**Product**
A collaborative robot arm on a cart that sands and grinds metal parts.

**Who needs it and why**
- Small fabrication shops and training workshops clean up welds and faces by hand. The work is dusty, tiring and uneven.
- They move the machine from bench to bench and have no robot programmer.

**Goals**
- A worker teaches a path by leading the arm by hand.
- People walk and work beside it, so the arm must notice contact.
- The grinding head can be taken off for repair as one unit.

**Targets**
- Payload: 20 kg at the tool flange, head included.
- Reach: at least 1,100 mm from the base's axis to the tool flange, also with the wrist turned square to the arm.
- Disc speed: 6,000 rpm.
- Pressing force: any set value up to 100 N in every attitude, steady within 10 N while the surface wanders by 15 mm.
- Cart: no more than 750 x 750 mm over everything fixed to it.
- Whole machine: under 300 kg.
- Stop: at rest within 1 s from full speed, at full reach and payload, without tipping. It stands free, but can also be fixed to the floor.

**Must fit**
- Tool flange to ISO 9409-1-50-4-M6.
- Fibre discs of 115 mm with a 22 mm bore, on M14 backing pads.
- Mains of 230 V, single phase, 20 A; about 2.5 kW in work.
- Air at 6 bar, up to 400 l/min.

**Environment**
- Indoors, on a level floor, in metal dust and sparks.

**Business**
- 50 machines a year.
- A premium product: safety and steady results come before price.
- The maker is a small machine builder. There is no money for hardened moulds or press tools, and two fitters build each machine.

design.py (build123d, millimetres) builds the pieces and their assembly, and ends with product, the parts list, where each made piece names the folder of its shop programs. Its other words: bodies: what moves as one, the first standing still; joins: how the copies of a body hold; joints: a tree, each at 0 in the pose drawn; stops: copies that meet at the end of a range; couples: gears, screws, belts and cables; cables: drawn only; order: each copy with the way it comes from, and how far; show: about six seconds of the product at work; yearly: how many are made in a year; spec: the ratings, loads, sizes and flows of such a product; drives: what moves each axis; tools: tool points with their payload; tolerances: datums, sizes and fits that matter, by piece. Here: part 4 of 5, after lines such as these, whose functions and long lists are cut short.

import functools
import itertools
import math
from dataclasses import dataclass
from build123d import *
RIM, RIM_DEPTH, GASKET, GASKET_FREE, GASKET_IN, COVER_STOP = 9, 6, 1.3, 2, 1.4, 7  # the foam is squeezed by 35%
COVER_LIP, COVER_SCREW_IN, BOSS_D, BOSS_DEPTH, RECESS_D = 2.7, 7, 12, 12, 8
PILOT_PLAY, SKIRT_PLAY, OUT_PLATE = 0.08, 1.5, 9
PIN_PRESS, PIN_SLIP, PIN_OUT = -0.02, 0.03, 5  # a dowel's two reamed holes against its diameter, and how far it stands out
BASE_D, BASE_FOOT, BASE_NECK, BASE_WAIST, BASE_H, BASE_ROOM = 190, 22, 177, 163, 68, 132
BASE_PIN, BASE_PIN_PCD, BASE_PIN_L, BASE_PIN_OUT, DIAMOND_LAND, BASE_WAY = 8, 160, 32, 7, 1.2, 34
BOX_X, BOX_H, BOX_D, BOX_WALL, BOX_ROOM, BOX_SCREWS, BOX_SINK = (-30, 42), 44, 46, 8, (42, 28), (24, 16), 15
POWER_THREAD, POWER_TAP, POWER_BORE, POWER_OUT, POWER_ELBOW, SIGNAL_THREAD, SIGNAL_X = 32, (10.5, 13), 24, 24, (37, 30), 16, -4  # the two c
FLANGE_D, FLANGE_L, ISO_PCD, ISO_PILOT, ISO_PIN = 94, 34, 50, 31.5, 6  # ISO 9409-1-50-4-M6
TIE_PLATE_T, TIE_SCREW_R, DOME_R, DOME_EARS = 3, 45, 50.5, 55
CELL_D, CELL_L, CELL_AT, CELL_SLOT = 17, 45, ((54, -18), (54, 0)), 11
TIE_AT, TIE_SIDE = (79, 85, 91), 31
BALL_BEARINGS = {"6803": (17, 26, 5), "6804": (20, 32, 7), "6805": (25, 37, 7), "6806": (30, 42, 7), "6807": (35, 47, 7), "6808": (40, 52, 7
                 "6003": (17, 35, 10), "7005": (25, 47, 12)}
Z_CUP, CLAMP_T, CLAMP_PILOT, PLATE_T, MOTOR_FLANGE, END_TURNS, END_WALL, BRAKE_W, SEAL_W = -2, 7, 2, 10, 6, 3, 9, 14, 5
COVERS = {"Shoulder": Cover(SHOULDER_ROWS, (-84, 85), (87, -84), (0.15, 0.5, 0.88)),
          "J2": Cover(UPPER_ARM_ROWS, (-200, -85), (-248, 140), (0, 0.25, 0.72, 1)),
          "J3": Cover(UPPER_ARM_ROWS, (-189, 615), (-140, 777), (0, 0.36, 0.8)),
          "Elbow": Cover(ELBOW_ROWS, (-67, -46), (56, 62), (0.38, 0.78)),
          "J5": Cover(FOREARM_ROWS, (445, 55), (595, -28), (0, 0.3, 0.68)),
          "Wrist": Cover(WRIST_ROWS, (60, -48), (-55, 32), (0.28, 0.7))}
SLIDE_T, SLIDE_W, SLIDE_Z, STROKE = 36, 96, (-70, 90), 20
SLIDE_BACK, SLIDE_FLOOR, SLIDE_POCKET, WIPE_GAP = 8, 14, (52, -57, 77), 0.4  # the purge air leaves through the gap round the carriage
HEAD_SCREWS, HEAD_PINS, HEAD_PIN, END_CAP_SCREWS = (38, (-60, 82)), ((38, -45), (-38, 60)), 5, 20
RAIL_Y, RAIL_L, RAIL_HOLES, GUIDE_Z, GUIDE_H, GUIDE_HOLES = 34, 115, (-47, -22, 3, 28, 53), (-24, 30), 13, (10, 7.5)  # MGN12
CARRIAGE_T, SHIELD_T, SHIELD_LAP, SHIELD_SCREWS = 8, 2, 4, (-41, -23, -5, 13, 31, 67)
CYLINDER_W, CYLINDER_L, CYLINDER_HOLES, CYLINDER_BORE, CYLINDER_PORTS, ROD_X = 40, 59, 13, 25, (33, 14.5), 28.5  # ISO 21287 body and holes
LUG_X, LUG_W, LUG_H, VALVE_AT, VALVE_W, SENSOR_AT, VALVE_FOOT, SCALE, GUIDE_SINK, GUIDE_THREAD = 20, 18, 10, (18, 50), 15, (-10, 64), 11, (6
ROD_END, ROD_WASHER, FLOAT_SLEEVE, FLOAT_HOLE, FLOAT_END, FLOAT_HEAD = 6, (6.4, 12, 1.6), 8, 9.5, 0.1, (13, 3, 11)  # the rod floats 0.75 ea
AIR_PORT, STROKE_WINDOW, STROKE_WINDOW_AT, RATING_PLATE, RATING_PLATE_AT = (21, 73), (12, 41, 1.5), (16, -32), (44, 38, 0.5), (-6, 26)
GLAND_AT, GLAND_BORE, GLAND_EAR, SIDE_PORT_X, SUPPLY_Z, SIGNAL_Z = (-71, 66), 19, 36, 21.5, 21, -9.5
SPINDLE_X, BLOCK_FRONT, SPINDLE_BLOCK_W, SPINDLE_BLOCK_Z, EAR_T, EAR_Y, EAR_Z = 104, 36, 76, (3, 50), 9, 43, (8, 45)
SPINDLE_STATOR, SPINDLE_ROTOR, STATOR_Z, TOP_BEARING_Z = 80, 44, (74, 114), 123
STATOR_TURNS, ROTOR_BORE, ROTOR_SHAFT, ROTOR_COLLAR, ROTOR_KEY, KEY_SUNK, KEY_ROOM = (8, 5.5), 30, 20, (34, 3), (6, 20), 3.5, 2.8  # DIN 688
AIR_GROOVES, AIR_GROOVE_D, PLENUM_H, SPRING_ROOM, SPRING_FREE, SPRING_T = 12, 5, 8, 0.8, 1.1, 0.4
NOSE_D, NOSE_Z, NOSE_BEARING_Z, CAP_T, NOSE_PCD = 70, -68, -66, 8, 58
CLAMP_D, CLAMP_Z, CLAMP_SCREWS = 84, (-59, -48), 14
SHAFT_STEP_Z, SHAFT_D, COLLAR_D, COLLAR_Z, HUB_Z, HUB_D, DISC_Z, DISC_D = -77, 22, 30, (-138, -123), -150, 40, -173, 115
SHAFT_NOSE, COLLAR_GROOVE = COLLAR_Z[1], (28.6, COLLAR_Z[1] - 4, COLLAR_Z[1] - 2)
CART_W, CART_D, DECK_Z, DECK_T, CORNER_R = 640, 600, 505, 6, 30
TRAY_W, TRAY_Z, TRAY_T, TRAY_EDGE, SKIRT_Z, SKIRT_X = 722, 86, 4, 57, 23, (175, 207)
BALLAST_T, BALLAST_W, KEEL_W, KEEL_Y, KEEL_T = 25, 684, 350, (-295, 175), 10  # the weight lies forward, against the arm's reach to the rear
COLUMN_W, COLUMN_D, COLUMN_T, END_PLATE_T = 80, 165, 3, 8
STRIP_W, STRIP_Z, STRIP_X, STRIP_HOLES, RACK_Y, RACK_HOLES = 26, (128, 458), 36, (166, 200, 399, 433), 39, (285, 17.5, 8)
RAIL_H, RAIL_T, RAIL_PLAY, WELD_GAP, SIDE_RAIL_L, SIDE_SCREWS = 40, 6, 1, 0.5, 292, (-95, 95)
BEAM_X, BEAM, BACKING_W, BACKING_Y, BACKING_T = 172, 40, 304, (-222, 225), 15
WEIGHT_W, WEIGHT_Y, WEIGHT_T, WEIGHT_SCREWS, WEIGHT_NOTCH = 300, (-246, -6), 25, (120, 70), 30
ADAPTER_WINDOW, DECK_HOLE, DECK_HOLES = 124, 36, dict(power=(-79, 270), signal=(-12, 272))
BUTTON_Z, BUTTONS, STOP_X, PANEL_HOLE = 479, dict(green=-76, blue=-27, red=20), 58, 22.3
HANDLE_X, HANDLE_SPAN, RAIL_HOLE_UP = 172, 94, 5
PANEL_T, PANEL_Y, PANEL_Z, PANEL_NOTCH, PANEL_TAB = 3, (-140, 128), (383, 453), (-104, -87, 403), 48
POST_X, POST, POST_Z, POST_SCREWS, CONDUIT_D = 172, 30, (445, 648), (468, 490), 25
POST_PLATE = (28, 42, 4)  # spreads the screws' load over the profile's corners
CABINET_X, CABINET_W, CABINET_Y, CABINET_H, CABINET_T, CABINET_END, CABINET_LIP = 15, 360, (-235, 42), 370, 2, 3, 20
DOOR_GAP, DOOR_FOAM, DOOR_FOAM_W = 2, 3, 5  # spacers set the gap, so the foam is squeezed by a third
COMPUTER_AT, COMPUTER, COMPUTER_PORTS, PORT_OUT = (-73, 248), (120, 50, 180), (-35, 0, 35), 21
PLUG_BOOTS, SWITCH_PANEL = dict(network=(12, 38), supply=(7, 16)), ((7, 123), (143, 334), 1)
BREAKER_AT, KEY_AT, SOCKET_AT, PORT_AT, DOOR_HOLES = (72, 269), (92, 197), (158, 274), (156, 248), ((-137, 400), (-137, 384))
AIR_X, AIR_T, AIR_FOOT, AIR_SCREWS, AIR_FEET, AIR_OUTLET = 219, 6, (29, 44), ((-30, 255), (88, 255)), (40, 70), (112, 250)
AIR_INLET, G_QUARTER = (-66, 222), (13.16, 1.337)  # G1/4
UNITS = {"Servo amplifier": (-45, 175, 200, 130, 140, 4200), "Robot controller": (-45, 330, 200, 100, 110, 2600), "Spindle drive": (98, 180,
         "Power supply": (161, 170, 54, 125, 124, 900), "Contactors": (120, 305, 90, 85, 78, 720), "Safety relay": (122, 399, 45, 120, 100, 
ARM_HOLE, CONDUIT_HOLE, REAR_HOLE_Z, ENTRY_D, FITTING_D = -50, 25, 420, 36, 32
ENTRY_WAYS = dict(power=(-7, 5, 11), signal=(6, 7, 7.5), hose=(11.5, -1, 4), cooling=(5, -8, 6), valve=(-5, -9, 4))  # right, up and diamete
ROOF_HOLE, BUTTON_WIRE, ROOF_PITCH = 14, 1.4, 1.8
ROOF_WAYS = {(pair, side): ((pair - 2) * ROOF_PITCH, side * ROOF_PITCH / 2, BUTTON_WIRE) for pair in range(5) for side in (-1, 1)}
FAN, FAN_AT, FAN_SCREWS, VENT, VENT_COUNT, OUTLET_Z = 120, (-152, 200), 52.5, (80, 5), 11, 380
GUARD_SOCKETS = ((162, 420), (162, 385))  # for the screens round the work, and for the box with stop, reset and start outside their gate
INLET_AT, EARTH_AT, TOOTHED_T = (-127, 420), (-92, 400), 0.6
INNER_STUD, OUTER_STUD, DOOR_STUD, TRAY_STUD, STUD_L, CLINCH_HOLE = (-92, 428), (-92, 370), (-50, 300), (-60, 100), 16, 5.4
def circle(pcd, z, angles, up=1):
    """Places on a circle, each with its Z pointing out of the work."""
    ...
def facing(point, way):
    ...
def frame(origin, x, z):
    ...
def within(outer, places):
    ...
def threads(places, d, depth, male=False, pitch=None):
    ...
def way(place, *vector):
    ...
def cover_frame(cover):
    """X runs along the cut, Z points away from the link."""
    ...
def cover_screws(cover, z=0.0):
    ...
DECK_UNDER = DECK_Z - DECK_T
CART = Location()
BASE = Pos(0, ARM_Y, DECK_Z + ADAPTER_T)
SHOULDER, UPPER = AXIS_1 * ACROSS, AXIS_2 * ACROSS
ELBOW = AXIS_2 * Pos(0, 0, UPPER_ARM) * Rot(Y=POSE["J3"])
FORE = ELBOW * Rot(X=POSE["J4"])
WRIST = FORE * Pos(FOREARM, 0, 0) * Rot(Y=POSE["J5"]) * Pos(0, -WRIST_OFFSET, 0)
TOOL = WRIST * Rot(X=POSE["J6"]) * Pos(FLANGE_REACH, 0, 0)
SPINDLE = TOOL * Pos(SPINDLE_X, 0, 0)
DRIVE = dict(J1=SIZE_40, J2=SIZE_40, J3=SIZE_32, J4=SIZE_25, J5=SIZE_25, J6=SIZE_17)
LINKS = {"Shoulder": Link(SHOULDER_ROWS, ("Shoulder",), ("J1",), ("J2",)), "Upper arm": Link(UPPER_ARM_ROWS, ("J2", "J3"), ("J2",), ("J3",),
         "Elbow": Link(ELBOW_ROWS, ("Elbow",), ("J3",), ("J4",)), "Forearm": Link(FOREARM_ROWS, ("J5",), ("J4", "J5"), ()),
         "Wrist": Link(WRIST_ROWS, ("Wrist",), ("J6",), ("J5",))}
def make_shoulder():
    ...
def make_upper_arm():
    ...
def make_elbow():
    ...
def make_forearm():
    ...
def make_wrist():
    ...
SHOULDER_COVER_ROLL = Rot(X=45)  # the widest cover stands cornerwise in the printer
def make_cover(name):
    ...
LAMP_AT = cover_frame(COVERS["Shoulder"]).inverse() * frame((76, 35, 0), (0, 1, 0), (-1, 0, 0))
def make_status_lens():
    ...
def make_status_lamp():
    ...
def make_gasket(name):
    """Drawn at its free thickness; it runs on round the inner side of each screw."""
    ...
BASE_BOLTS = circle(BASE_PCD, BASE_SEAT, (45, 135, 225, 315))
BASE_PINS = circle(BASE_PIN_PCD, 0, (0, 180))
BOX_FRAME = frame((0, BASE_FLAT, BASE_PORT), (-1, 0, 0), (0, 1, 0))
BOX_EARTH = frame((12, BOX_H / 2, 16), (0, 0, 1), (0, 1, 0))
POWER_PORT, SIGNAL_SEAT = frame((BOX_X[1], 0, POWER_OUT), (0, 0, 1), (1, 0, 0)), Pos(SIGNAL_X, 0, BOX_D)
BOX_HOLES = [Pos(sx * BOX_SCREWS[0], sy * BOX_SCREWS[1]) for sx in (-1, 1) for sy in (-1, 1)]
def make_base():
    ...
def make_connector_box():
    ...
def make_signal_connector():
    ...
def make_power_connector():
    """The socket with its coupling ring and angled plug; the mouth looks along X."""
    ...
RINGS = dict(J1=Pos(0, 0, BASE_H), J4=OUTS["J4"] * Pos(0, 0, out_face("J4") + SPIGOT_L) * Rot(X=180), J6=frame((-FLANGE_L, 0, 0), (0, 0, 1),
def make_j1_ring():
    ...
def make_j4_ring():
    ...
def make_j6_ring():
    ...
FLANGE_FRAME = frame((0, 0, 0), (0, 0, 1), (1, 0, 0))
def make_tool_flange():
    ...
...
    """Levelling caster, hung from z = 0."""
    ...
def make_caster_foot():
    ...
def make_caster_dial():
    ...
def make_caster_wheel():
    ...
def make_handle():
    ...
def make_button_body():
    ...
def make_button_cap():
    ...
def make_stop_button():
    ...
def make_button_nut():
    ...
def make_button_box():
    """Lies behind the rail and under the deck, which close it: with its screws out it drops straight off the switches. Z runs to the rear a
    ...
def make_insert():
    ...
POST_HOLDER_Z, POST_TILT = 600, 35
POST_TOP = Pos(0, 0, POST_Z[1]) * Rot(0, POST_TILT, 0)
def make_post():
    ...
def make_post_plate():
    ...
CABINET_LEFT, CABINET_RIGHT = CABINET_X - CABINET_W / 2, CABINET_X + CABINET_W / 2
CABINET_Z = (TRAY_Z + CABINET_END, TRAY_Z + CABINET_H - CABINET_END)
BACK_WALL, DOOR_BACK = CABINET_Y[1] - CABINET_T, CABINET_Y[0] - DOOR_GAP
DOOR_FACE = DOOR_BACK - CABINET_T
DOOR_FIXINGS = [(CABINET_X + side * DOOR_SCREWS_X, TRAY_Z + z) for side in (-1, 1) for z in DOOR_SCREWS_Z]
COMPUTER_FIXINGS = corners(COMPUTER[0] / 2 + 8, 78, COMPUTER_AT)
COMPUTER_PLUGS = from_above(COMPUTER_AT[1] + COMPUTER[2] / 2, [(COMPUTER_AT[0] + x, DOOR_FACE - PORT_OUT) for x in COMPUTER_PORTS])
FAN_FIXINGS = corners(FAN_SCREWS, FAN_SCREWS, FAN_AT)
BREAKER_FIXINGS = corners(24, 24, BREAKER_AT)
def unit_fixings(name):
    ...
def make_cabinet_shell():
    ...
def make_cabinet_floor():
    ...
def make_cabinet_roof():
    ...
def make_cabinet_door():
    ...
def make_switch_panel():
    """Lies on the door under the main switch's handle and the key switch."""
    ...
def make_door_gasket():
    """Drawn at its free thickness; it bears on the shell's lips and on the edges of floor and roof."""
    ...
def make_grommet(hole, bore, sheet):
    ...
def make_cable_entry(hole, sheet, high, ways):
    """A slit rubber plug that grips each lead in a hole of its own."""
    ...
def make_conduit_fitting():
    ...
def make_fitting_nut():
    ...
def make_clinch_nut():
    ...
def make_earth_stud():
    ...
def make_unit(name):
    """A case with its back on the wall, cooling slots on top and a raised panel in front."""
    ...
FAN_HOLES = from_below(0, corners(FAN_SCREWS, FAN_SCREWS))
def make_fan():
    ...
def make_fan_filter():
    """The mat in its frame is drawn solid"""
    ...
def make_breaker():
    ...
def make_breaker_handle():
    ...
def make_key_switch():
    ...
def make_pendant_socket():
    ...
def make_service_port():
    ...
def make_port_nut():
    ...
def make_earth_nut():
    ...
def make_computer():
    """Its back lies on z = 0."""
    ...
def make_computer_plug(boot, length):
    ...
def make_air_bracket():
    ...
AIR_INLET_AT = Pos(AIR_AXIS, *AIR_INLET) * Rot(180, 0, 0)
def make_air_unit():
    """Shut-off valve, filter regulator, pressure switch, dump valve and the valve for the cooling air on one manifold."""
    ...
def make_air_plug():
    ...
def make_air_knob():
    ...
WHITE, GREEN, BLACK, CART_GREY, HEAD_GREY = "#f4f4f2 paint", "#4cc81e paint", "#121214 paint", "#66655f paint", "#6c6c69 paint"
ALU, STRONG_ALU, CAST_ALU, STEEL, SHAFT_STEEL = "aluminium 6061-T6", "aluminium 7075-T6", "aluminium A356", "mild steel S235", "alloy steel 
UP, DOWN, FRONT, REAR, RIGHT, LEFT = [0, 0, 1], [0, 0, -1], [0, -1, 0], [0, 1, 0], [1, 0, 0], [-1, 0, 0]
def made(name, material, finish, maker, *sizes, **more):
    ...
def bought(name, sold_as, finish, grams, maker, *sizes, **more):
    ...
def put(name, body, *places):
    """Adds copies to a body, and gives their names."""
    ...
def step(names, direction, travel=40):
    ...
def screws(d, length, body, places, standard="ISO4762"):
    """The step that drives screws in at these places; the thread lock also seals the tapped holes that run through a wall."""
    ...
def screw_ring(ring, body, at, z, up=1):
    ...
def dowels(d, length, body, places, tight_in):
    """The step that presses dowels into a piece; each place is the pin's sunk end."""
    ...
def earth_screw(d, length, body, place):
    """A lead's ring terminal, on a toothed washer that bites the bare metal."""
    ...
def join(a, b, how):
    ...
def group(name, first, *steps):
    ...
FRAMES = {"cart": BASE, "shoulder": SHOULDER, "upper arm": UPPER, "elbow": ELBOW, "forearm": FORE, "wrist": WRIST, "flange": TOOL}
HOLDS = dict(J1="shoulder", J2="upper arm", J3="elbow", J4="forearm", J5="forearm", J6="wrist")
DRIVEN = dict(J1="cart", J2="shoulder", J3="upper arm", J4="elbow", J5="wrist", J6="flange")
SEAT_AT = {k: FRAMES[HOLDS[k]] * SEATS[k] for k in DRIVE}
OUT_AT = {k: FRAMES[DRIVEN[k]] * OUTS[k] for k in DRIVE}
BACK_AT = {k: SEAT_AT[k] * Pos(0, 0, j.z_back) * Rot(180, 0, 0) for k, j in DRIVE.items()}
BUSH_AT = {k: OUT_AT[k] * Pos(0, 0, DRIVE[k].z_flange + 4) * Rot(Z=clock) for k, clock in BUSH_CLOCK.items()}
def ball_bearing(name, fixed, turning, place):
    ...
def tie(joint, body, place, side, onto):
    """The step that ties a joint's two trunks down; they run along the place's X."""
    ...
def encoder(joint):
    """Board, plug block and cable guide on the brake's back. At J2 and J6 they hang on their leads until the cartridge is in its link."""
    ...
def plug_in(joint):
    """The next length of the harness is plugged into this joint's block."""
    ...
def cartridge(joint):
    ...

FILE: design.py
def seat(joint):
    """The cartridge goes into its link from the seam."""
    j = DRIVE[joint]
    return [step(cartridge(joint), way(SEAT_AT[joint], 0, 0, 1), 10 - j.z_end), screw_ring(j.mount, HOLDS[joint], SEAT_AT[joint], j.z_flange + CLAMP_T)]


def couple(joint, names, side=1):
    """A link goes onto the output with flange sealant, and is screwed on through its opening."""
    j = DRIVE[joint]
    return [step(names, way(OUT_AT[joint], 0, 0, side), j.z_out + 10), screw_ring(j.out, DRIVEN[joint], OUT_AT[joint], j.z_out + OUT_PLATE)]


# ---------------------------------------------------------------- arm
made("Base", CAST_ALU, BLACK, make_base)
for name, maker in (("Shoulder", make_shoulder), ("Upper arm", make_upper_arm), ("Elbow", make_elbow), ("Forearm", make_forearm), ("Wrist", make_wrist)):
    made(name, CAST_ALU, WHITE, maker)
for name in COVERS:
    made(f"{name} cover", "PA12", WHITE, make_cover, name)
    made(f"{name} gasket", "foam", "black rubber", make_gasket, name)  # closed-cell EPDM
for name, maker in (("J1 ring", make_j1_ring), ("J4 ring", make_j4_ring), ("J6 ring", make_j6_ring)):
    made(name, ALU, GREEN, maker)
made("Tool flange", ALU, BLACK, make_tool_flange)
made("Connector box", ALU, BLACK, make_connector_box)
made("Status lens", "PA12", "#c9f5d8 plastic", make_status_lens)
made("Tie plate", "steel DC01", "zinc steel", make_tie_plate)
made("Cell clamp", "steel DC01", "zinc steel", make_cell_clamp)
made("Inner cover", "PA12", "black plastic", make_inner_cover)
bought("Diamond pin", f"hardened locating pin {BASE_PIN} x {BASE_PIN_L}, diamond-relieved at both ends", "steel", 10, make_diamond_pin)
bought("Status lamp", "LED 5 mm green with resistor, 24 V", "green plastic", 1, make_status_lamp)
bought("Backup cell", "lithium backup cell CR17450 3 V with PTC fuse, lead and plug", "#14563c plastic", 24, make_cell)
bought("Cell pad", "self-adhesive foam pad 16 x 30 x 3", "black rubber", None, make_cell_pad, material="foam")
# Socket and plug are drawn as one piece
bought("Arm power connector", f"keyed angled connector with a clip-in insert, 18 poles and earth at 4.8 pitch, 400 V 8 A, M{POWER_THREAD} panel thread", "chrome", 190, make_power_connector,
       threads=threads([Pos()], POWER_THREAD, BOX_WALL, True))
bought("Arm signal connector", f"keyed push-pull connector with a clip-in insert, 19 poles, 60 V 3 A, M{SIGNAL_THREAD} panel thread", "chrome", 45, make_signal_connector,
       threads=threads([Pos()], SIGNAL_THREAD, BOX_WALL, True))


def close(name, body):
    at = FRAMES[body] * cover_frame(COVERS[name])
    out, cover = way(at, 0, 0, 1), put(f"{name} cover", body, at * SHOULDER_COVER_ROLL.inverse() if name == "Shoulder" else at)
    if name == "Shoulder":
        lens, lamp = put("Status lens", body, at), put("Status lamp", body, at * LAMP_AT)
        join(lens, cover, "glue")
        join(lamp, lens, "glue")
        lit = group("status light", lens, step(lamp, way(at * LAMP_AT, 0, 0, 1), 10))
        cover = group("lit cover", cover, step(lit, way(SHOULDER, 1, 0, 0), 80))
    return [step(put(f"{name} gasket", body, at * Pos(0, 0, GASKET - GASKET_FREE)), out, 70), step(cover, out, 70), screws(4, 10, body, within(at, cover_screws(COVERS[name], GASKET + COVER_LIP)))]


def tie_plate():
    at, body = UPPER * FOOT, "upper arm"
    return [step(put("Tie plate", body, at), way(at, 0, 0, 1), 60), screws(3, 10, body, within(at * Pos(0, 0, TIE_PLATE_T), TIE_HOLES)), *encoder("J2")]


def foot_fittings():
    """J3's trunks have been let down the upper arm; they are plugged in and tied, and dome and cells follow."""
    at, body = UPPER * FOOT, "upper arm"
    out, on = way(at, 0, 0, 1), at * Pos(0, 0, TIE_PLATE_T)
    cells = put("Backup cell", body, *[on * Pos(x, y, CELL_AXIS) * Rot(0, 90, 0) for x, y in CELL_AT])
    clamp, pad = (put(name, body, on * Pos(CELL_MIDDLE[0] - 4, CELL_MIDDLE[1])) for name in ("Cell clamp", "Cell pad"))
    join(pad, clamp, "glue")
    clamp = group("padded clamp", clamp, step(pad, way(at, 0, 0, -1), 25))
    return [plug_in("J2"), *[tie("J3", body, on * Pos(x, TIE_SIDE), -1, ["Tie plate-1"]) for x in TIE_AT], step(put("Inner cover", body, on), out, 50),
            screws(3, 6, body, within(on * Pos(0, 0, 3), DOME_HOLES)), step(cells, out), step(clamp, out), screws(3, 6, body, within(on * Pos(0, 0, CELL_CLAMP_T), CELL_CLAMP_HOLES))]


def ring_step(joint, link):
    at = FRAMES[DRIVEN[joint]] * RINGS[joint]
    band_copy = put(f"{joint} ring", DRIVEN[joint], at)
    join(band_copy, link, "glue")
    return step(band_copy, way(at, 0, 0, 1), 15)


def footed_base():
    """The base is screwed to its plate while nothing stands over the screws; J1's own screws go in through the plate's opening."""
    plate, casting = put("Adapter plate", "cart", BASE), put("Base", "cart", BASE)
    round_at, diamond_at = within(BASE * Pos(0, 0, BASE_PIN_OUT - BASE_PIN_L), BASE_PINS)
    diamond = put("Diamond pin", "cart", diamond_at)
    join(diamond, plate, "press")
    return group("footed base", plate, dowels(BASE_PIN, BASE_PIN_L, "cart", [round_at], plate), step(diamond, UP, BASE_PIN_L + 2), step(casting, UP, 15),
                 screws(8, 25, "cart", within(BASE, BASE_BOLTS)) | {"travel": BASE_H + 20}, ring_step("J1", casting))


BOX_AT = BASE * BOX_FRAME
lower_arm = group("lower arm", put("Upper arm", "upper arm", UPPER), *seat("J2"), *tie_plate(), *couple("J2", put("Shoulder", "shoulder", SHOULDER)), *seat("J1"), plug_in("J1"),
                  *couple("J1", footed_base()), step(put("Connector box", "cart", BOX_AT), REAR), screws(4, 40, "cart", within(BOX_AT * Pos(0, 0, BOX_D - BOX_SINK), BOX_HOLES)),
                  step(put("Arm power connector", "cart", BOX_AT * POWER_PORT), LEFT), step(put("Arm signal connector", "cart", BOX_AT * SIGNAL_SEAT), REAR),
                  *earth_screw(4, 8, "cart", BOX_AT * BOX_EARTH))
elbow, flange = put("Elbow", "elbow", ELBOW), put("Tool flange", "flange", TOOL * FLANGE_FRAME)
elbow, flange = group("ringed elbow", elbow, ring_step("J4", elbow)), group("ringed flange", flange, ring_step("J6", flange))
outer_arm = group("outer arm", put("Forearm", "forearm", FORE), *seat("J4"), *couple("J4", elbow), *seat("J3"), plug_in("J3"), *seat("J5"), plug_in("J5"),
                  *couple("J5", put("Wrist", "wrist", WRIST)), *seat("J6"), *encoder("J6"), plug_in("J6"), *couple("J6", flange))

# ---------------------------------------------------------------- head
for name, finish, maker in (("Flange adapter", HEAD_GREY, make_flange_adapter), ("Slide body", HEAD_GREY, make_slide_body), ("Slide end cap", BLACK, make_slide_end_cap),
                            ("Carriage", BLACK, make_carriage), ("Slide lug", "aluminium", make_slide_lug), ("Spindle block", HEAD_GREY, make_spindle_block),
                            ("Spindle nose", HEAD_GREY, make_spindle_nose), ("Nose cap", HEAD_GREY, make_nose_cap), ("Spindle clamp", HEAD_GREY, make_spindle_clamp),
                            ("Motor base", "#7d7d7a paint", make_motor_base), ("Spindle motor housing", "#858582 paint", make_spindle_motor_housing)):
    made(name, ALU, finish, maker)
made("Shield", "aluminium 5052-H32", BLACK, make_shield)
made("Spindle shaft", SHAFT_STEEL, "steel", make_spindle_shaft, threads=threads([Pos(0, 0, LOCK_NUT_Z + 11)], 24, 9, True, 1.5) + threads([Pos(0, 0, SHAFT_NOSE + 9) * Rot(180, 0, 0)], 12, 18)
     + threads([Pos(0, 0, TOP_BEARING_Z)], ROTOR_SHAFT, TOP_BEARING_Z - ROTOR_RELIEF[2], True, 1))
made("Rotor sleeve", SHAFT_STEEL, "steel", make_rotor_sleeve)
made("Tool holder", SHAFT_STEEL, "chrome", make_tool_holder,
     threads=threads([Pos(0, 0, SHAFT_NOSE + HOLDER_STUD)], 12, HOLDER_STUD - 10.5, True) + threads([Pos(0, 0, HUB_Z - 4)], 14, PAD_STUD - 4, True))
GUIDE, CYLINDER = "miniature profile rail guide MGN12C", "low-friction compact air cylinder, bore 25, stroke 20, 6 bar, with end bumpers, force sensor and a spring-applied rod lock of 350 N"
PAD = "backing pad 115 with M14 hub"
bought("Rail", GUIDE, "steel", 95, make_rail)
bought("Guide block", GUIDE, "steel", 34, make_guide_block, threads=threads(GUIDE_TAPS, 3, GUIDE_THREAD))
bought("Cylinder", CYLINDER, "aluminium", 200, make_cylinder, threads=threads(cylinder_holes(CYLINDER_Z[0]), 5, 12) + threads(HOSE_PORTS, 5, 5))
bought("Cylinder rod", CYLINDER, "chrome", 55, make_cylinder_rod, threads=threads([Pos(0, 0, LUG_Z[1])], ROD_END, LUG_Z[1] - ROD_SHOULDER, True))
bought("Rod lock", CYLINDER, "blackened steel", 55, make_rod_lock, threads=threads([LOCK_PORT_AT], 5, 4.5))
bought("Rod washer", f"ISO7089 M{ROD_END}", "zinc steel", None, make_spacer, *ROD_WASHER)
made("Rod nut", SHAFT_STEEL, "steel", make_rod_nut, threads=threads([Pos(0, 0, ROD_TOP)], ROD_END, ROD_TOP - LUG_Z[0]))
made("Stroke plate", "aluminium 5052-H32", "aluminium", make_stroke_plate)
bought("Hose fitting", "push-in fitting M5 for 4 mm hose", "chrome", 3, make_hose_fitting, threads=threads([Pos()], 5, 4, True))
bought("Proportional valve", "closed-centre proportional air valve 24 V 2 W with push-in ports, a steady bleed and a pilot valve for the rod lock", "black plastic", 60, make_valve)
bought("Slide encoder", "linear magnetic encoder head with tilt sensor, 5 V", "black plastic", 10, make_slide_sensor)
bought("Scale strip", "self-adhesive magnetic scale", "#2a2a2a plastic", 1, make_scale_strip)
bought("Conduit gland", "conduit gland for 25 mm conduit, M25x1.5", "black plastic", 18, make_conduit_gland, material="PA6", threads=threads([Pos()], 25, SLIDE_BACK, True))
# Thread, its length, head, height of the mouth and its length
ELBOWS = {"Air fitting": (6, 6, 10, 10.5, 12), "Supply elbow": (10, SIDE_WALL, 10, 12, 12), "Cooling elbow": (10, 7, 12, 18, 14), "Lock elbow": (5, 4, 8, 9, 9),
          "Slide connector": (16, 8, 15, 22, 18), "Spindle power connector": (16, 8, 18, 12, 18), "Spindle feedback connector": (16, 8, 15, 22, 18)}
for name, sold_as, grams in (("Air fitting", "elbow relief valve 0.1 bar, M6", 9), ("Supply elbow", "push-in bulkhead elbow M10 for 4 mm hose", 16), ("Cooling elbow", "push-in elbow M10 for 6 mm hose", 14),
                             ("Lock elbow", "push-in elbow M5 for 4 mm hose", 4), ("Slide connector", "angled connector M16, 12 poles, keyed A, 60 V", 35), ("Spindle power connector", "angled connector M16, 3 poles and earth, keyed, 630 V 20 A", 50),
                             ("Spindle feedback connector", "angled connector M16, 8 poles, keyed B, 60 V", 35)):
    bought(name, sold_as, "chrome", grams, make_elbow_fitting, *ELBOWS[name], threads=threads([Pos()], *ELBOWS[name][:2], True))
bought("Silencer", "sintered air silencer M16", "brass", 18, make_silencer, threads=threads([Pos()], 16, 8, True))
bought("Rating plate", "aluminium rating plate 44 x 38 with four holes", "aluminium", 2, make_rating_plate)
bought("Preload spring", f"disc spring for ball bearings 34.6 x 22.4 x {SPRING_T}", "blackened steel", None, make_preload_spring, material="spring steel", flexible=True)
SPINDLE_MOTOR = "frameless servo motor kit 80 x 40, 1.5 kW, 200 V, with potted end turns, Hall sensors and thermistor"
bought("Spindle stator", SPINDLE_MOTOR, "copper", 1150, make_spindle_stator)
bought("Spindle rotor", SPINDLE_MOTOR, "dark grey paint", 250, make_spindle_rotor)
bought("Rotor key", "parallel key DIN 6885 A {0} x {0} x {1}".format(*ROTOR_KEY), "steel", 5, make_rotor_key)
bought("Rotor nut", "self-locking shaft nut M20x1", "blackened steel", 19, make_rotor_nut, threads=threads([Pos(0, 0, 6)], ROTOR_SHAFT, 6, False, 1))

bought("Lock nut", "self-locking shaft nut M24x1.5", "blackened steel", 35, make_lock_nut, threads=threads([Pos(0, 0, 10)], 24, 8, False, 1.5))
bought("Pad hub", PAD, "black rubber", 35, make_pad_hub)
bought("Backing pad", PAD, "#b5452f plastic", 50, make_backing_pad)
bought("Fibre disc", "fibre grinding disc 115 x 22", "#8c2f22 plastic", 15, make_fibre_disc)
bought("Disc nut", "disc nut M14", "zinc steel", 20, make_disc_nut, threads=threads([Pos(0, 0, HUB_Z - PAD_STUD + NUT_L)], 14, NUT_L))
OUTWARD, INWARD, RISING, FALLING, NEAR_SIDE, FAR_SIDE = (way(TOOL, *v) for v in (RIGHT, LEFT, UP, DOWN, REAR, FRONT))


def spindle_steps():
    fixed, turning = "carriage", "spindle"
    p = {name: put(name, body, SPINDLE) for body, names in ((fixed, ("Spindle nose", "Nose cap", "Spindle block", "Motor base", "Spindle motor housing", "Spindle stator")),
                                                             (turning, ("Spindle shaft", "Spindle rotor", "Rotor sleeve"))) for name in names}
    pair = [ball_bearing("7005", fixed, turning, SPINDLE * Pos(0, 0, NOSE_BEARING_Z + k * BALL_BEARINGS["7005"][2])) for k in (0, 1)]
    top = ball_bearing("6003", fixed, turning, SPINDLE * Pos(0, 0, TOP_BEARING_Z))
    join(pair[0][1] + pair[1][1] + top[1], p["Spindle shaft"], "press")
    join(p["Spindle rotor"], p["Rotor sleeve"], "glue")
    join(p["Spindle stator"], p["Spindle motor housing"], "glue")
    plate = put("Rating plate", fixed, SPINDLE)
    ports = [put(name, fixed, SPINDLE * at)[0] for name, at in (("Spindle power connector", MOTOR_PORT["power"]), ("Spindle feedback connector", MOTOR_PORT["feedback"]),
                                                                ("Silencer", MOTOR_PORT["outlet"]), ("Cooling elbow", COOLING_PORT * Rot(Z=90)))]
    shaft = group("spindle shaft", p["Spindle shaft"], *[step(a + b, RISING, 205) for a, b in pair], step(put("Lock nut", turning, SPINDLE * Pos(0, 0, LOCK_NUT_Z)), RISING, 180))
    rotor = group("spindle rotor", p["Rotor sleeve"], step(p["Spindle rotor"], RISING, 45))
    housing = group("spindle stator", p["Spindle motor housing"], step(p["Spindle stator"], FALLING, 60))
    return group("spindle", p["Spindle nose"], step(shaft, FALLING, 210), step(p["Nose cap"], FALLING, 15), screws(4, 12, fixed, within(SPINDLE, circle(NOSE_PCD, NOSE_Z - CAP_T + 4.5, NOSE_SCREWS, -1))),
                 step(p["Spindle block"], RISING, 135), screws(4, 40, fixed, within(SPINDLE, circle(NOSE_PCD, SPINDLE_BLOCK_Z[1] - 17, NOSE_SCREWS))), step(p["Motor base"], RISING, 90),
                 screws(4, 12, fixed, within(SPINDLE, circle(NOSE_PCD, MOTOR_FLOOR, BASE_SCREWS))), step(put("Rotor key", turning, SPINDLE * KEY_SEAT), OUTWARD, 10),
                 step(rotor, RISING, 70), step(put("Rotor nut", turning, SPINDLE * Pos(0, 0, SLEEVE_Z[1])), RISING, 25), step(top[0] + top[1], RISING, 15),
                 step(put("Preload spring", fixed, SPINDLE), RISING, 10), step(housing, RISING, 75), screws(4, 25, fixed, within(SPINDLE * Pos(0, 0, SPINDLE_BLOCK_Z[1] + 5), MOTOR_HOLES)),
                 step(ports, FAR_SIDE, 10), *earth_screw(5, 10, fixed, SPINDLE * MOTOR_EARTH * Rot(Z=180)), step(plate, OUTWARD, 5),
                 screws(2.5, 4, fixed, within(SPINDLE, from_front(BLOCK_FRONT + RATING_PLATE[2], RATING_FIXINGS)), "ISO7380"))


def head_steps():
    """The head is built and tried on the bench, and goes onto the robot as one unit."""
    adapter, body = put("Flange adapter", "flange", TOOL), put("Slide body", "flange", TOOL)
    mount = group("flange adapter", adapter, dowels(ISO_PIN, 14, "flange", within(TOOL, from_back(SLIDE_BACK, [(0, ISO_PCD / 2)])), adapter),
                  step(put("Conduit gland", "flange", TOOL * from_back(0, [GLAND_AT])[0]), INWARD))
    rails = put("Rail", "flange", *[TOOL * Pos(SLIDE_T, y, 0) for y in (-RAIL_Y, RAIL_Y)])
    guides = [put("Guide block", "carriage", *[TOOL * Pos(SLIDE_T, y, z) for y in (-RAIL_Y, RAIL_Y)]) for z in GUIDE_Z]
    nut, rod = put("Rod nut", "carriage", TOOL * ROD_FRAME), put("Cylinder rod", "carriage", TOOL * ROD_FRAME)
    push = group("cylinder", put("Cylinder", "flange", TOOL) + put("Rod lock", "flange", TOOL) + rod, step(put("Hose fitting", "flange", *within(TOOL, HOSE_PORTS)), RISING, 50),
                 step(put("Lock elbow", "flange", TOOL * LOCK_PORT_AT), NEAR_SIDE, 15), step(put("Rod washer", "carriage", TOOL * Pos(ROD_X, 0, ROD_SHOULDER)), RISING, 15),
                 step(put("Slide lug", "carriage", TOOL), RISING, 15), step(nut, RISING, 15))
    plate, strip, clamp = put("Carriage", "carriage", TOOL), put("Scale strip", "carriage", TOOL), put("Spindle clamp", "carriage", SPINDLE)
    join(strip, plate, "glue")
    join(clamp, ["Spindle nose-1"], "clamp")
    carriage = group("carriage", plate, step(strip, INWARD), step(clamp, OUTWARD), screws(4, 12, "carriage", within(TOOL, from_back(CARRIAGE_X + 4.5, CLAMP_FIXINGS))))
    steps = [dowels(HEAD_PIN, 2 * PIN_OUT, "flange", within(TOOL, from_back(SLIDE_BACK + PIN_OUT, HEAD_PINS)), body), step(put("Air fitting", "flange", TOOL * AIR_PORT_AT), NEAR_SIDE),
             step(put("Supply elbow", "flange", TOOL * SUPPLY_PORT) + put("Slide connector", "flange", TOOL * SIGNAL_PORT), FAR_SIDE),
             step(put("Stroke plate", "flange", TOOL), NEAR_SIDE), screws(2.5, 4, "flange", within(TOOL, on_side(1, WINDOW_FLOOR + 1, WINDOW_SCREWS)), "ISO7380"),
             step(rails, OUTWARD), screws(3, 10, "flange", within(TOOL, from_front(SLIDE_T + 3.5, RAIL_SCREWS))),
             step(put("Proportional valve", "flange", TOOL) + put("Slide encoder", "flange", TOOL), OUTWARD),
             screws(3, 16, "flange", within(TOOL, from_front(SLIDE_FLOOR + VALVE_FOOT, VALVE_SCREWS + SENSOR_SCREWS))),
             step(push, OUTWARD, 45), screws(5, 16, "flange", within(TOOL, cylinder_holes(SLIDE_Z[0] + 5.5))), step(guides[0], RISING, 135), step(guides[1], RISING, 80),
             step(put("Slide end cap", "flange", TOOL), OUTWARD), screws(4, 16, "flange", within(TOOL, from_front(END_WALL_X - 4.5, END_CAP_FIXINGS))), step(carriage, OUTWARD),
             screws(3, 8, "carriage", within(TOOL, from_front(CARRIAGE_FACE - GUIDE_SINK, GUIDE_SCREWS)), "ISO7380"), screws(4, 12, "carriage", within(TOOL, from_front(CARRIAGE_FACE - 4.5, LUG_SCREWS))),
             step(spindle_steps(), RISING, 220), screws(5, 16, "carriage", within(TOOL, from_front(CARRIAGE_FACE + EAR_T, both_sides(EAR_Y, EAR_Z)))),
             screws(4, 20, "carriage", [SPINDLE * facing((PINCH_X, PINCH_HALF, sum(CLAMP_Z) / 2), REAR)]), step(put("Silencer", "carriage", SPINDLE * VENT_PORT), FAR_SIDE, 10)]
    for side in (-1, 1):
        steps += [step(put("Shield", "carriage", TOOL * frame((0, side * CARRIAGE_W / 2 + (side > 0) * SHIELD_T, 0), RIGHT, FRONT)), way(TOOL, 0, side, 0)),
                  screws(3, 8, "carriage", within(TOOL, shield_holes(side, SHIELD_T)), "ISO7380")]
    steps += [step([put(name, "spindle", SPINDLE)[0] for name in names], FALLING, 30) for names in (["Tool holder"], ["Pad hub", "Backing pad"], ["Fibre disc"], ["Disc nut"])]
    return [step(mount, OUTWARD, 20), screws(6, 20, "flange", within(TOOL, from_front(SLIDE_BACK, FLANGE_SCREWS)), "ISO10642"),
            step(group("head", body, *steps), OUTWARD, 20), screws(6, 20, "flange", within(TOOL, from_back(0, both_sides(*HEAD_SCREWS))))]


# ---------------------------------------------------------------- cart
for name, finish, maker in (("Ballast plate", BLACK, make_ballast_plate), ("Keel plate", BLACK, make_keel_plate), ("Tray", CART_GREY, make_tray), ("Column", CART_GREY, make_column),
                            ("Column cap", CART_GREY, make_column_cap), ("Column foot", CART_GREY, make_column_foot), ("Deck", CART_GREY, make_deck),
                            ("Button rail", CART_GREY, make_button_rail), ("Rear rail", CART_GREY, make_rear_rail), ("Side rail", CART_GREY, make_side_rail), ("Side panel", CART_GREY, make_side_panel),
                            ("Deck beam", CART_GREY, make_deck_beam), ("Backing plate", CART_GREY, make_backing_plate), ("Adapter plate", "#1c1c1a paint", make_adapter_plate),
                            ("Counterweight", BLACK, make_counterweight), ("Air bracket", CART_GREY, make_air_bracket), ("Cabinet shell", BLACK, make_cabinet_shell),
                            ("Cabinet floor", BLACK, make_cabinet_floor), ("Cabinet roof", BLACK, make_cabinet_roof), ("Cabinet door", BLACK, make_cabinet_door)):
    made(name, STEEL, finish, maker)
made("Column strip", STEEL, CART_GREY, make_column_strip)
made("Column rack", STEEL, CART_GREY, make_column_rack)
made("Switch panel", "steel DC01", "#17171a paint", make_switch_panel)
made("Post", "aluminium 6063-T6", "#0e1626 paint", make_post)
made("Button box", "PA12", "black plastic", make_button_box)
made("Post plate", STEEL, BLACK, make_post_plate)
CASTER, BUTTON, AIR, BREAKER = "levelling caster 250 kg with rubber foot pad and M12 stem", "22 mm lit push button 24 V", "air preparation unit G1/4, 6 bar, with 24 V dump valve and cooling-air valve", "main switch and circuit breaker 230 V 20 A with door handle"
bought("Caster", CASTER, CART_GREY, 300, make_caster, threads=threads([Pos(0, 0, 16)], 12, 16, True))
bought("Caster foot", CASTER, "#4a4a46 plastic", 40, make_caster_foot)
bought("Caster dial", CASTER, "black plastic", 10, make_caster_dial)
bought("Caster wheel", CASTER, "#30302e plastic", 30, make_caster_wheel)
bought("Handle", "bridge handle 94, M6", "black plastic", 45, make_handle, material="PA6-GF30", threads=threads(from_below(0, [(-HANDLE_SPAN / 2, 0), (HANDLE_SPAN / 2, 0)]), 6, 12))
bought("Button body", BUTTON, "chrome", 30, make_button_body, threads=threads([Pos()], 22, 16, True, 1.5))
for colour, shade in zip(BUTTONS, ("#2fae2a", "#1428c8", "#d01c1c")):
    bought(f"Button cap {colour}", BUTTON, shade + " plastic", 2, make_button_cap)
bought("Stop button", "22 mm emergency stop button, two normally closed contacts, 24 V", "#c41414 plastic", 50, make_stop_button, threads=threads([Pos()], 22, 16, True, 1.5))
bought("Panel nut", "panel nut M22x1.5", "zinc steel", 5, make_button_nut, threads=threads([Pos(0, 0, 5)], 22, 5, False, 1.5))
bought("Port nut", "panel nut M12x1", "zinc steel", 2, make_port_nut, threads=threads([Pos(0, 0, 3)], 12, 3, False, 1))
bought("Insert", "INSERT M4x6", "brass", None, make_insert)
bought("Door catch", "self-adhesive magnetic catch for a front panel", "black plastic", 20, make_door_catch)
bought("Conduit holder", "conduit holder M25", "black plastic", 22, make_conduit_holder, material="PA6")
for name in STRAPS:
    bought(f"{name} strap", f"{name.lower()} strap with conduit holder M25", "black fabric", 12, make_strap, name, material="fabric")
    bought(f"{name} holder", f"{name.lower()} strap with conduit holder M25", "black plastic", 25, make_strap_holder, name, material="PA6")
bought("Holder latch", "upper arm strap with conduit holder M25", "#7a1c14 plastic", 2, make_holder_latch, material="PA6")
bought("Strap buckle", "upper arm strap with conduit holder M25", "chrome", 3, make_buckle)
bought("Cable entry", "slit rubber cable entry grommet 36 with strain relief, five ways", "black rubber", None, make_cable_entry, ENTRY_D, CABINET_T, 4, ENTRY_WAYS, material="rubber EPDM")
bought("Conduit fitting", "conduit gland for 25 mm conduit, M32x1.5", "black plastic", 20, make_conduit_fitting, material="PA6", threads=threads([Pos()], FITTING_D, 12, True, 1.5))
bought("Fitting nut", "panel nut M32x1.5", "zinc steel", 12, make_fitting_nut, threads=threads([Pos(0, 0, 5)], FITTING_D, 5, False, 1.5))
bought("Clinch nut", "CLINCH M4", "zinc steel", None, make_clinch_nut)
bought("Earth stud", f"STUD M5x{STUD_L}", "zinc steel", None, make_earth_stud)
bought("Deck grommet", "rubber grommet 36 x 30 for 6 mm plate", "black rubber", None, make_grommet, DECK_HOLE, 30, DECK_T, material="rubber EPDM")
bought("Door grommet", "rubber grommet 10 x 5", "black rubber", None, make_grommet, 10, 5, CABINET_T, material="rubber EPDM")
for name, sold_as in (("Servo amplifier", "six-axis servo amplifier 230 V 2 kW with a built-in braking resistor (100 ohms, 100 W), an 8 Mbaud encoder bus and brake outputs"),
                      ("Robot controller", "robot controller with safety inputs and network switch, 24 V 40 W"),
                      ("Spindle drive", "spindle servo drive 230 V 1.5 kW with braking resistor, safe stop 1 and safe torque off"),
                      ("Power supply", "power supply 230 V to 24 V 10 A with fuse, fused outputs and a capacitor buffer of 1 s"),
                      ("Contactors", "two safety contactors 230 V 25 A with mirror contacts, coils 24 V"),
                      ("Safety relay", "configurable safety relay 24 V 5 W, category 4, with ten two-channel inputs, mode selection, monitored reset, contactor feedback and delayed outputs")):
    bought(name, sold_as, "#b8bcc0 paint", UNITS[name][5], make_unit, name, threads=threads(on_rear(BACK_WALL, unit_fixings(name)), 4, 10))
bought("Fan", "fan 120 x 25, 24 V 5 W", "black plastic", 170, make_fan, threads=threads(FAN_HOLES, 4, 25))
bought("Fan filter", "dust filter mat 120 in a frame of magnet strip", "black plastic", 25, make_fan_filter)
bought("Breaker", BREAKER, "grey plastic", 250, make_breaker, threads=threads(from_above(0, corners(24, 24)), 4, 12))
bought("Breaker handle", "door handle for the main switch", "#1a1a1c plastic", 50, make_breaker_handle)
bought("Key switch", "key switch 22 mm for the operating mode, two channels", "chrome", 45, make_key_switch, threads=threads([Pos()], 22, 16, True, 1.5))
bought("Pendant socket", "pendant socket 22 mm", "#55554f paint", 30, make_pendant_socket, threads=threads([Pos()], 22, 16, True, 1.5))
bought("Mains inlet", "locking mains inlet 230 V 20 A, 22 mm panel thread", "#1f3f9c plastic", 30, make_pendant_socket, threads=threads([Pos()], 22, 16, True, 1.5))
bought("Toothed washer", "toothed lock washer DIN 6798 A 5.3", "zinc steel", 0.3, make_spacer, 5.3, 10, TOOTHED_T)
bought("Earth nut", "ISO4032 M5", "zinc steel", None, make_earth_nut)
bought("Roof grommet", "slit rubber sealing grommet 14, ten ways", "black rubber", None, make_cable_entry, ROOF_HOLE, CABINET_END, 1.5, ROOF_WAYS, material="rubber EPDM")
bought("Door gasket", "self-adhesive closed-cell foam strip 5 x 3", "black rubber", None, make_door_gasket, material="foam")
bought("Door spacer", "spacer sleeve 4.3 x 7 x 2", "brass", None, make_spacer, 4.3, 7, DOOR_GAP, material="brass C360")
bought("Service port", "service port M12 with cap", "#55554f paint", 10, make_service_port, threads=threads([Pos()], 12, 10, True, 1))
bought("Guard socket", "panel socket M12, 8 poles, for a two-channel safeguard", "chrome", 12, make_service_port, threads=threads([Pos()], 12, 10, True, 1))
bought("Network plug", "RJ45 plug with boot", "#a9cdee plastic", 6, make_computer_plug, *PLUG_BOOTS["network"])
bought("Computer supply plug", "keyed plug, 2 poles, 24 V 5 A", "#0f2a66 plastic", 3, make_computer_plug, *PLUG_BOOTS["supply"])
bought("Computer", "fanless industrial computer 24 V 60 W", "#9db9da paint", 1700, make_computer)
bought("Air unit", AIR, "#8e8e89 paint", 1100, make_air_unit, threads=threads(from_back(AIR_X + AIR_T, AIR_SCREWS), 5, 12) + threads([AIR_INLET_AT], G_QUARTER[0], 11, False, G_QUARTER[1]))
bought("Air plug", "quick coupling plug 7.2 with G1/4 thread", "brass", 20, make_air_plug, threads=threads([Pos()], G_QUARTER[0], 9, True, G_QUARTER[1]))
bought("Air knob", AIR, "#a8281c plastic", 15, make_air_knob)


def fixed(name, *places):
    return put(name, "cart", *(places or [CART]))


def bolts(d, length, places, standard="ISO4762"):
    return screws(d, length, "cart", places, standard)


def panel_part(names, place, sheet, nut="Panel nut", thick=5, travel=40):
    return [step(names, way(place, 0, 0, 1)), step(fixed(nut, place * Pos(0, 0, -sheet - thick)), way(place, 0, 0, -1), travel)]


def earth_stud(sheet_copy, face, sheet):
    """A flush-head stud pressed through from behind; the leads' eyes under its nut are left out"""
    stud, out = fixed("Earth stud", face * Pos(0, 0, -sheet)), way(face, 0, 0, 1)
    join(stud, sheet_copy, "press")
    return [step(stud, way(face, 0, 0, -1), STUD_L + 2), step(fixed("Toothed washer", face), out, STUD_L), step(fixed("Earth nut", face * Pos(0, 0, TOOTHED_T)), out, STUD_L)]


def clinch_nuts(sheet_copy, places):
    nuts = fixed("Clinch nut", *places)
    join(nuts, sheet_copy, "press")
    return step(nuts, way(places[0], 0, 0, 1), 10)


def chassis_steps():
    plate, keel = fixed("Ballast plate", Pos(0, 0, BALLAST_TOP)), fixed("Keel plate", Pos(0, 0, BALLAST_TOP - BALLAST_T))
    join(keel, plate, "weld")  # fillet welds
    steps = [{"put": plate}, step(keel, DOWN)]
    for x, y in CASTERS:
        at = Pos(x, y, TRAY_EDGE) * Rot(Z=115)
        steps.append(step(fixed("Caster", at) + fixed("Caster foot", at) + fixed("Caster dial", at) + fixed("Caster wheel", at * Pos(32, 0, -34) * Rot(90, 0, 0)), DOWN, 20))
    tray = fixed("Tray", Pos(0, 0, TRAY_Z))
    return steps + [step(group("tray", tray, *earth_stud(tray, Pos(*TRAY_STUD, TRAY_Z), TRAY_T)), UP, 70)]


def cabinet_steps():
    shell, floor, roof = fixed("Cabinet shell"), fixed("Cabinet floor", Pos(0, 0, TRAY_Z)), fixed("Cabinet roof", Pos(0, 0, CABINET_Z[1]))
    join(floor + roof, shell, "weld")  # stitch welds
    inlet, entry, fitting, outer_stud = on_rear(CABINET_Y[1], [INLET_AT, (ARM_HOLE, REAR_HOLE_Z), (CONDUIT_HOLE, REAR_HOLE_Z), OUTER_STUD])
    studs = earth_stud(shell, outer_stud, CABINET_T) + earth_stud(shell, *on_front(BACK_WALL, [INNER_STUD]), CABINET_T)
    plug, roof_plug = fixed("Cable entry", entry), fixed("Roof grommet", Pos(*BUTTON_LEAD_HOLE, CABINET_Z[1] + CABINET_END))
    join(plug, shell, "press")
    join(roof_plug, roof, "press")
    case = group("cabinet", shell, clinch_nuts(shell, on_rear(CABINET_Y[0] + CABINET_T, DOOR_FIXINGS)), *studs[::3], step(floor, DOWN), step(roof, UP), *studs[1:3], *studs[4:],
                 step(plug, REAR, 10), *panel_part(fixed("Conduit fitting", fitting), fitting, CABINET_T, "Fitting nut", travel=290),
                 step(roof_plug, UP, 10), *panel_part(fixed("Mains inlet", inlet), inlet, CABINET_T, travel=290),
                 *[s for at in on_rear(CABINET_Y[1], GUARD_SOCKETS) for s in panel_part(fixed("Guard socket", at), at, CABINET_T, "Port nut", 3, 290)],
                 bolts(5, 12, on_rear(CABINET_Y[1], [EARTH_AT])), step(fixed("Toothed washer", *on_front(BACK_WALL, [EARTH_AT])), FRONT, 290),
                 step(fixed("Earth nut", *on_front(BACK_WALL - TOOTHED_T, [EARTH_AT])), FRONT, 290))
    (socket, port), (lock, breaker), both = on_front(DOOR_FACE, [SOCKET_AT, PORT_AT]), on_front(DOOR_FACE - SWITCH_PANEL[2], [KEY_AT, BREAKER_AT]), CABINET_T + SWITCH_PANEL[2]
    sheet, foam, spacers = fixed("Cabinet door"), fixed("Door gasket"), fixed("Door spacer", *on_rear(DOOR_BACK, DOOR_FIXINGS))
    screens = fixed("Fan filter", *from_back(CABINET_LEFT, [FAN_AT]), *from_front(CABINET_RIGHT, [(FAN_AT[0], OUTLET_Z)]))
    join(screens, shell, "magnet")
    join(foam + spacers, sheet, "glue")
    plugs = fixed("Computer supply plug", COMPUTER_PLUGS[0]) + fixed("Network plug", COMPUTER_PLUGS[2])
    join(plugs, ["Computer-1"], "press")
    door = group("door", sheet, clinch_nuts(sheet, on_rear(DOOR_BACK, COMPUTER_FIXINGS)), *earth_stud(sheet, *on_rear(DOOR_BACK, [DOOR_STUD]), CABINET_T), step(foam + spacers, REAR, 10),
                 step(fixed("Breaker", breaker * Pos(0, 0, -both)), REAR), step(fixed("Switch panel"), FRONT), step(fixed("Breaker handle", breaker), FRONT),
                 bolts(4, 16, on_front(DOOR_FACE - SWITCH_PANEL[2] - 4, BREAKER_FIXINGS), "ISO7380"), *panel_part(fixed("Key switch", lock), lock, both),
                 *panel_part(fixed("Pendant socket", socket), socket, CABINET_T), *panel_part(fixed("Service port", port), port, CABINET_T, "Port nut", 3),
                 step(fixed("Door grommet", *on_front(DOOR_FACE, DOOR_HOLES)), FRONT, 10), step(fixed("Computer", *on_front(DOOR_FACE, [COMPUTER_AT])), FRONT),
                 bolts(4, 8, on_front(DOOR_FACE - 2, COMPUTER_FIXINGS), "ISO7380"), step(plugs, UP, 10))
    return [step(case, UP, 20), bolts(6, 20, from_above(CABINET_Z[0], CABINET_FIXINGS)),
            *[step(fixed(name), FRONT, 300) for name in UNITS if name != "Power supply"], {"put": fixed("Power supply"), "path": [[0, -144, 0], [-40, 0, 0], [0, -150, 0]]},
            bolts(4, 8, on_rear(CABINET_Y[1], [p for name in UNITS for p in unit_fixings(name)]), "ISO7380"),
            {"put": fixed("Fan", *from_front(CABINET_LEFT + CABINET_T, [FAN_AT])), "path": [[30, 0, 0], [0, -160, 0]]}, bolts(4, 12, from_back(CABINET_LEFT, FAN_FIXINGS), "ISO7380"),
            step(screens[:1], LEFT, 10), step(screens[1:], RIGHT, 10), step(door, FRONT, 80), bolts(4, 10, on_front(DOOR_FACE, DOOR_FIXINGS), "ISO7380")]


def air_steps():
    manifold, knob = fixed("Air unit"), fixed("Air knob")
    join(knob, manifold, "press")  # it comes on its valve's spindle, and turns with it
    unit = group("air unit", fixed("Air bracket"), step(manifold + knob, RIGHT), bolts(5, 16, from_back(AIR_X, AIR_SCREWS)), step(fixed("Air plug", AIR_INLET_AT), DOWN, 12))
    return [step(unit, UP, 20), bolts(6, 20, from_above(TRAY_Z + AIR_T, AIR_FIXINGS))]


def column_steps():
    steps = []
    for k, at in enumerate(COLUMNS):
        column, cap, foot = fixed("Column", at), fixed("Column cap", at * Pos(0, 0, COLUMN_H - END_PLATE_T)), fixed("Column foot", at)
        inner, low = 1 if k in (0, 3) else -1, STRIP_Z[0] - TRAY_Z  # the strips lie on the side toward the cart's middle
        strip = fixed("Column strip", at * frame((STRIP_X, -inner * (COLUMN_D / 2 - COLUMN_T), low), (-inner, 0, 0), (0, inner, 0)))
        rack = fixed("Column rack", at * frame((COLUMN_W - COLUMN_T, -inner * RACK_Y, low), FRONT, LEFT))
        join(cap + foot + strip + rack, column, "weld")  # fillet welds
        steps.append(step(group(f"column {k + 1}", column, step(strip + rack, way(at, -1, 0, 0), 90), step(cap, UP), step(foot, DOWN)), UP, 20))
    catch = fixed("Door catch", *on_rear(-CART_D / 2 + COLUMN_T, [(-RAIL_HALF, 275)]))
    join(catch, ["Column-1"], "glue")
    return steps + [bolts(8, 30, from_above(TRAY_Z + END_PLATE_T, FOOT_FIXINGS)) | {"travel": COLUMN_H + 30}, step(catch, RIGHT, 20)]


POST_AT = Pos(POST_X, CART_D / 2 + POST / 2, 0)
SIDE_HOLDER, TOP_HOLDER = POST_AT * frame((POST / 2, 0, POST_HOLDER_Z), UP, RIGHT), POST_AT * POST_TOP * Pos(2.5, 0, 0)

def deck_steps():
    deck, front = fixed("Deck", Pos(0, 0, DECK_UNDER)), -CART_D / 2
    rails = fixed("Button rail", Pos(0, front, 0)) + fixed("Rear rail", Rot(Z=180) * Pos(0, front, 0)) + fixed("Side rail", *[Rot(Z=a) * Pos(0, -CART_W / 2, 0) for a in (90, -90)])
    beams = fixed("Deck beam", *[Pos(side * BEAM_X, 0, DECK_UNDER - BEAM / 2) * Rot(90, 0, 0) for side in (-1, 1)])
    backing, under = fixed("Backing plate", Pos(0, 0, DECK_UNDER - BACKING_T)), DECK_UNDER - BACKING_T - WEIGHT_T
    join(rails + beams + backing, deck, "weld")  # fillet welds
    for beam in beams:
        join(backing + rails[:2], [beam], "weld")
    steps = [step(rails, DOWN, 45), step(beams, DOWN, 45), step(backing, DOWN, 45), step(fixed("Deck grommet", *from_above(DECK_Z, DECK_HOLES.values())), UP, 15),
             step(fixed("Handle", *on_front(front, [(side * HANDLE_X, BUTTON_Z) for side in (-1, 1)])), FRONT), bolts(6, 16, on_rear(front + RAIL_T, HANDLE_HOLES)),
             step(fixed("Side panel", frame((CART_W / 2 - RAIL_T - PANEL_T, 0, 0), REAR, RIGHT)), DOWN, 30),
             bolts(5, 8, from_back(CART_W / 2 - RAIL_T - PANEL_T, [(y, RAIL_Z + 8) for y in SIDE_SCREWS])),
             step(fixed("Counterweight", Pos(0, 0, under)), DOWN), bolts(8, 35, from_below(under, WEIGHT_FIXINGS), "ISO10642")]
    return [step(group("top frame", deck, *steps), UP, 130), bolts(8, 16, from_above(DECK_Z, DECK_FIXINGS), "ISO10642")]


def button_steps():
    """Buttons go in on the finished cart from the front, their nuts and box from under the rail, and come out the same way."""
    front, steps, under_rail = -CART_D / 2, [], [[0, 0, -45], [0, -90, 0]]
    for colour, x in (*BUTTONS.items(), (None, STOP_X)):
        at = on_front(front, [(x, BUTTON_Z)])[0]
        steps += [step(fixed("Button body", at) + fixed(f"Button cap {colour}", at) if colour else fixed("Stop button", at), FRONT),
                  {"put": fixed("Panel nut", at * Pos(0, 0, -RAIL_T - 5)), "path": [[0, 28, 0], *under_rail]}]
    box, inserts = fixed("Button box", *on_rear(front + RAIL_T, [(0, BUTTON_Z)])), fixed("Insert", *on_front(front + RAIL_T, BOX_FIXINGS))
    join(inserts, box, "press")  # knurled, and pressed in hot
    return steps + [{"put": group("button box", box, step(inserts, FRONT, 10)), "path": under_rail}, bolts(4, 12, on_front(front, BOX_FIXINGS), "ISO7380")]


def conduit_steps():
    steps = [step(fixed("Post", POST_AT), REAR), step(fixed("Post plate", *within(POST_AT, on_rear(POST / 2, [(0, sum(POST_SCREWS) / 2)]))), REAR),
             bolts(6, 40, within(POST_AT, on_rear(POST / 2 + POST_PLATE[2], [(0, z) for z in POST_SCREWS])))]
    for at, length in ((SIDE_HOLDER, 25), (TOP_HOLDER, 12)):
        steps += [step(fixed("Conduit holder", at), way(at, 0, 0, 1)), bolts(5, length, [at * Pos(0, 0, HOLDER_FOOT)])]
    for name, body in (("Upper arm", "upper arm"), ("Forearm", "forearm")):
        at = FRAMES[body] * strap_holder_frame(name)
        strap, holder = put(f"{name} strap", body, FRAMES[body]), put(f"{name} holder", body, at)
        join(strap, [f"{name}-1"], "tie")  # buckled tight
        steps.append({"put": strap, "in_place": "wound"})
        if body == "upper arm":
            x, y, *_, half = strap_ovals(name, 2)[1]
            holder += put("Holder latch", body, at * Pos(0, 0, CONDUIT_D / 2 + 5) * Rot(60, 0, 0) * Pos(0, 0, CONDUIT_D / 2 + 4))
            steps.append(step(put("Strap buckle", body, UPPER * frame((x, y + 2, half), REAR, UP)), way(UPPER, *UP)))
        steps.append(step(holder, way(at, 0, 0, 1)))
    return steps


ORDER = chassis_steps() + cabinet_steps() + air_steps() + column_steps() + deck_steps() + button_steps()
ORDER += [step(lower_arm, UP, 20), bolts(12, 40, from_below(DECK_UNDER - BACKING_T, ADAPTER_FIXINGS)) | {"travel": 110}]
ORDER += couple("J3", outer_arm, -1) + foot_fittings()
for name, link in LINKS.items():  # the covers go on when the whole arm is plugged and tried
    for cover in link.covers:
        ORDER += close(cover, name.lower())
ORDER += head_steps() + conduit_steps()

# ================================================================ cables
CABLES = []
POWER, SIGNAL, EARTH, HOSE, RED_LEAD = "#26262a rubber", "#5a5f66 rubber", "#8fb51e rubber", "#2a6fd0 plastic", "#c02018 rubber"
PAIR, PHASES, TWISTED = (RED_LEAD, POWER), (RED_LEAD, "#e8e8e4 rubber", POWER), (SIGNAL, SIGNAL)
BEND = 3.3  # bend radius in diameters


def points(body, place, *local):
    return [(body, (place * Pos(*p)).position) for p in local]


def station(body, point, heading):
    return [body, [round(v, 2) for v in point], [round(v, 4) for v in heading.normalized()]]


def cable(d, finish, corners, bend=BEND):
    """Straight runs between the corners, each a body and a point, with a round bend at every corner."""
    through = [station(*corners[0], corners[1][1] - corners[0][1])]
    for (_, a), (body, p), (_, b) in zip(corners, corners[1:], corners[2:]):
        before, after = (p - a).normalized(), (b - p).normalized()
        angle, inward = math.acos(min(before.dot(after), 1)), after - before * before.dot(after)
        if angle < 0.002:
            through.append(station(body, p, before))
            continue
        radius, count, inward = max(bend * d, d / 2 / angle), math.ceil(angle / 0.8), inward.normalized()
        start = p - before * radius * math.tan(angle / 2)
        for t in (angle * k / count for k in range(count + 1)):
            point = start + before * radius * math.sin(t) + inward * radius * (1 - math.cos(t))
            if math.dist(tuple(point), through[-1][1]) > 0.4 * d:
                through.append(station(body, point, before * math.cos(t) + inward * math.sin(t)))
    if math.dist(tuple(corners[-1][1]), through[-1][1]) < 0.4 * d:
        through.pop()
    CABLES.append({"d": d, "finish": finish, "through": through + [station(*corners[-1], corners[-1][1] - corners[-2][1])]})


def wires(d, finishes, corners):
    """Single wires side by side, spread the way that lies most nearly square to all their runs."""
    runs = [(b - a).normalized() for (_, a), (_, b) in zip(corners, corners[1:])]
    ways = [a.cross(b) for a, b in itertools.combinations(runs, 2)] + [a + b + c for a, b, c in itertools.combinations(runs, 3)] + [runs[0].cross(Vector(1, 1, 0))]
    slant, across = min(((max(abs(w.normalized().dot(r)) for r in runs), w.normalized()) for w in ways if w.length > 0.3), key=lambda pair: round(pair[0], 3))
    for k, finish in enumerate(finishes):
        cable(d, finish, [(body, p + across * (k - (len(finishes) - 1) / 2) * d / math.sqrt(1 - slant ** 2)) for body, p in corners])


def held(joint, *local):
    return points(HOLDS[joint], SEAT_AT[joint], *local)


def beside(corners, aside):
    """The corners of a run that keeps its place in a bundle along these, starting that far to the side."""
    run = [(corners[0][0], corners[0][1] + aside)]
    for (_, a), (body, p), (_, b) in zip(corners, corners[1:], corners[2:]):
        before, after = (p - a).normalized(), (b - p).normalized()
        share = aside.dot(after) / (1 + before.dot(after))
        run.append((body, p + aside - before * share))
        aside -= (before + after) * share
    return run + [(corners[-1][0], corners[-1][1] + aside)]


# The harness is in six lengths, each a power trunk and a signal trunk of loose 600 V ETFE cores in a braided sleeve: 0.75 mm2 for J1 to J3 and the earth, 0.34 mm2 for the wrist.
# J1 to J5 each carry their own length. It is threaded on the bench, potted into the joint's block, tied at both mouths of the tube, and plugs into the neighbour's block;
# only the straight run between the two ties twists. The forearm's length has plugs at both ends: it goes in and comes out with J4's cartridge. A trunk is drawn as one strand
TRUNK_BEND, KINDS = 3.1, ("power", "signal")


def behind(joint, *local):
    return points(HOLDS[joint], BACK_AT[joint], *local)


def twisted(joint, rear, front):
    """The corners of a strand in a joint's tube, from its place (x, y) at the rear to its place at the bush."""
    j, at = DRIVE[joint], SEAT_AT[joint]
    x, y, _ = way(at.inverse() * BUSH_AT[joint], 1, 0, 0) if joint in BUSH_AT else RIGHT
    low, high, corners = j.z_back + 22, j.z_flange - 12, []
    for share in (0, 0.25, 0.5, 0.75, 1):
        place = [a + (b - a) * share for a, b in zip(rear, front)]
        corners += points(HOLDS[joint] if share < 0.6 else DRIVEN[joint], at * Rot(Z=math.degrees(math.atan2(y, x)) * share), (*place, low + (high - low) * share))
    return corners
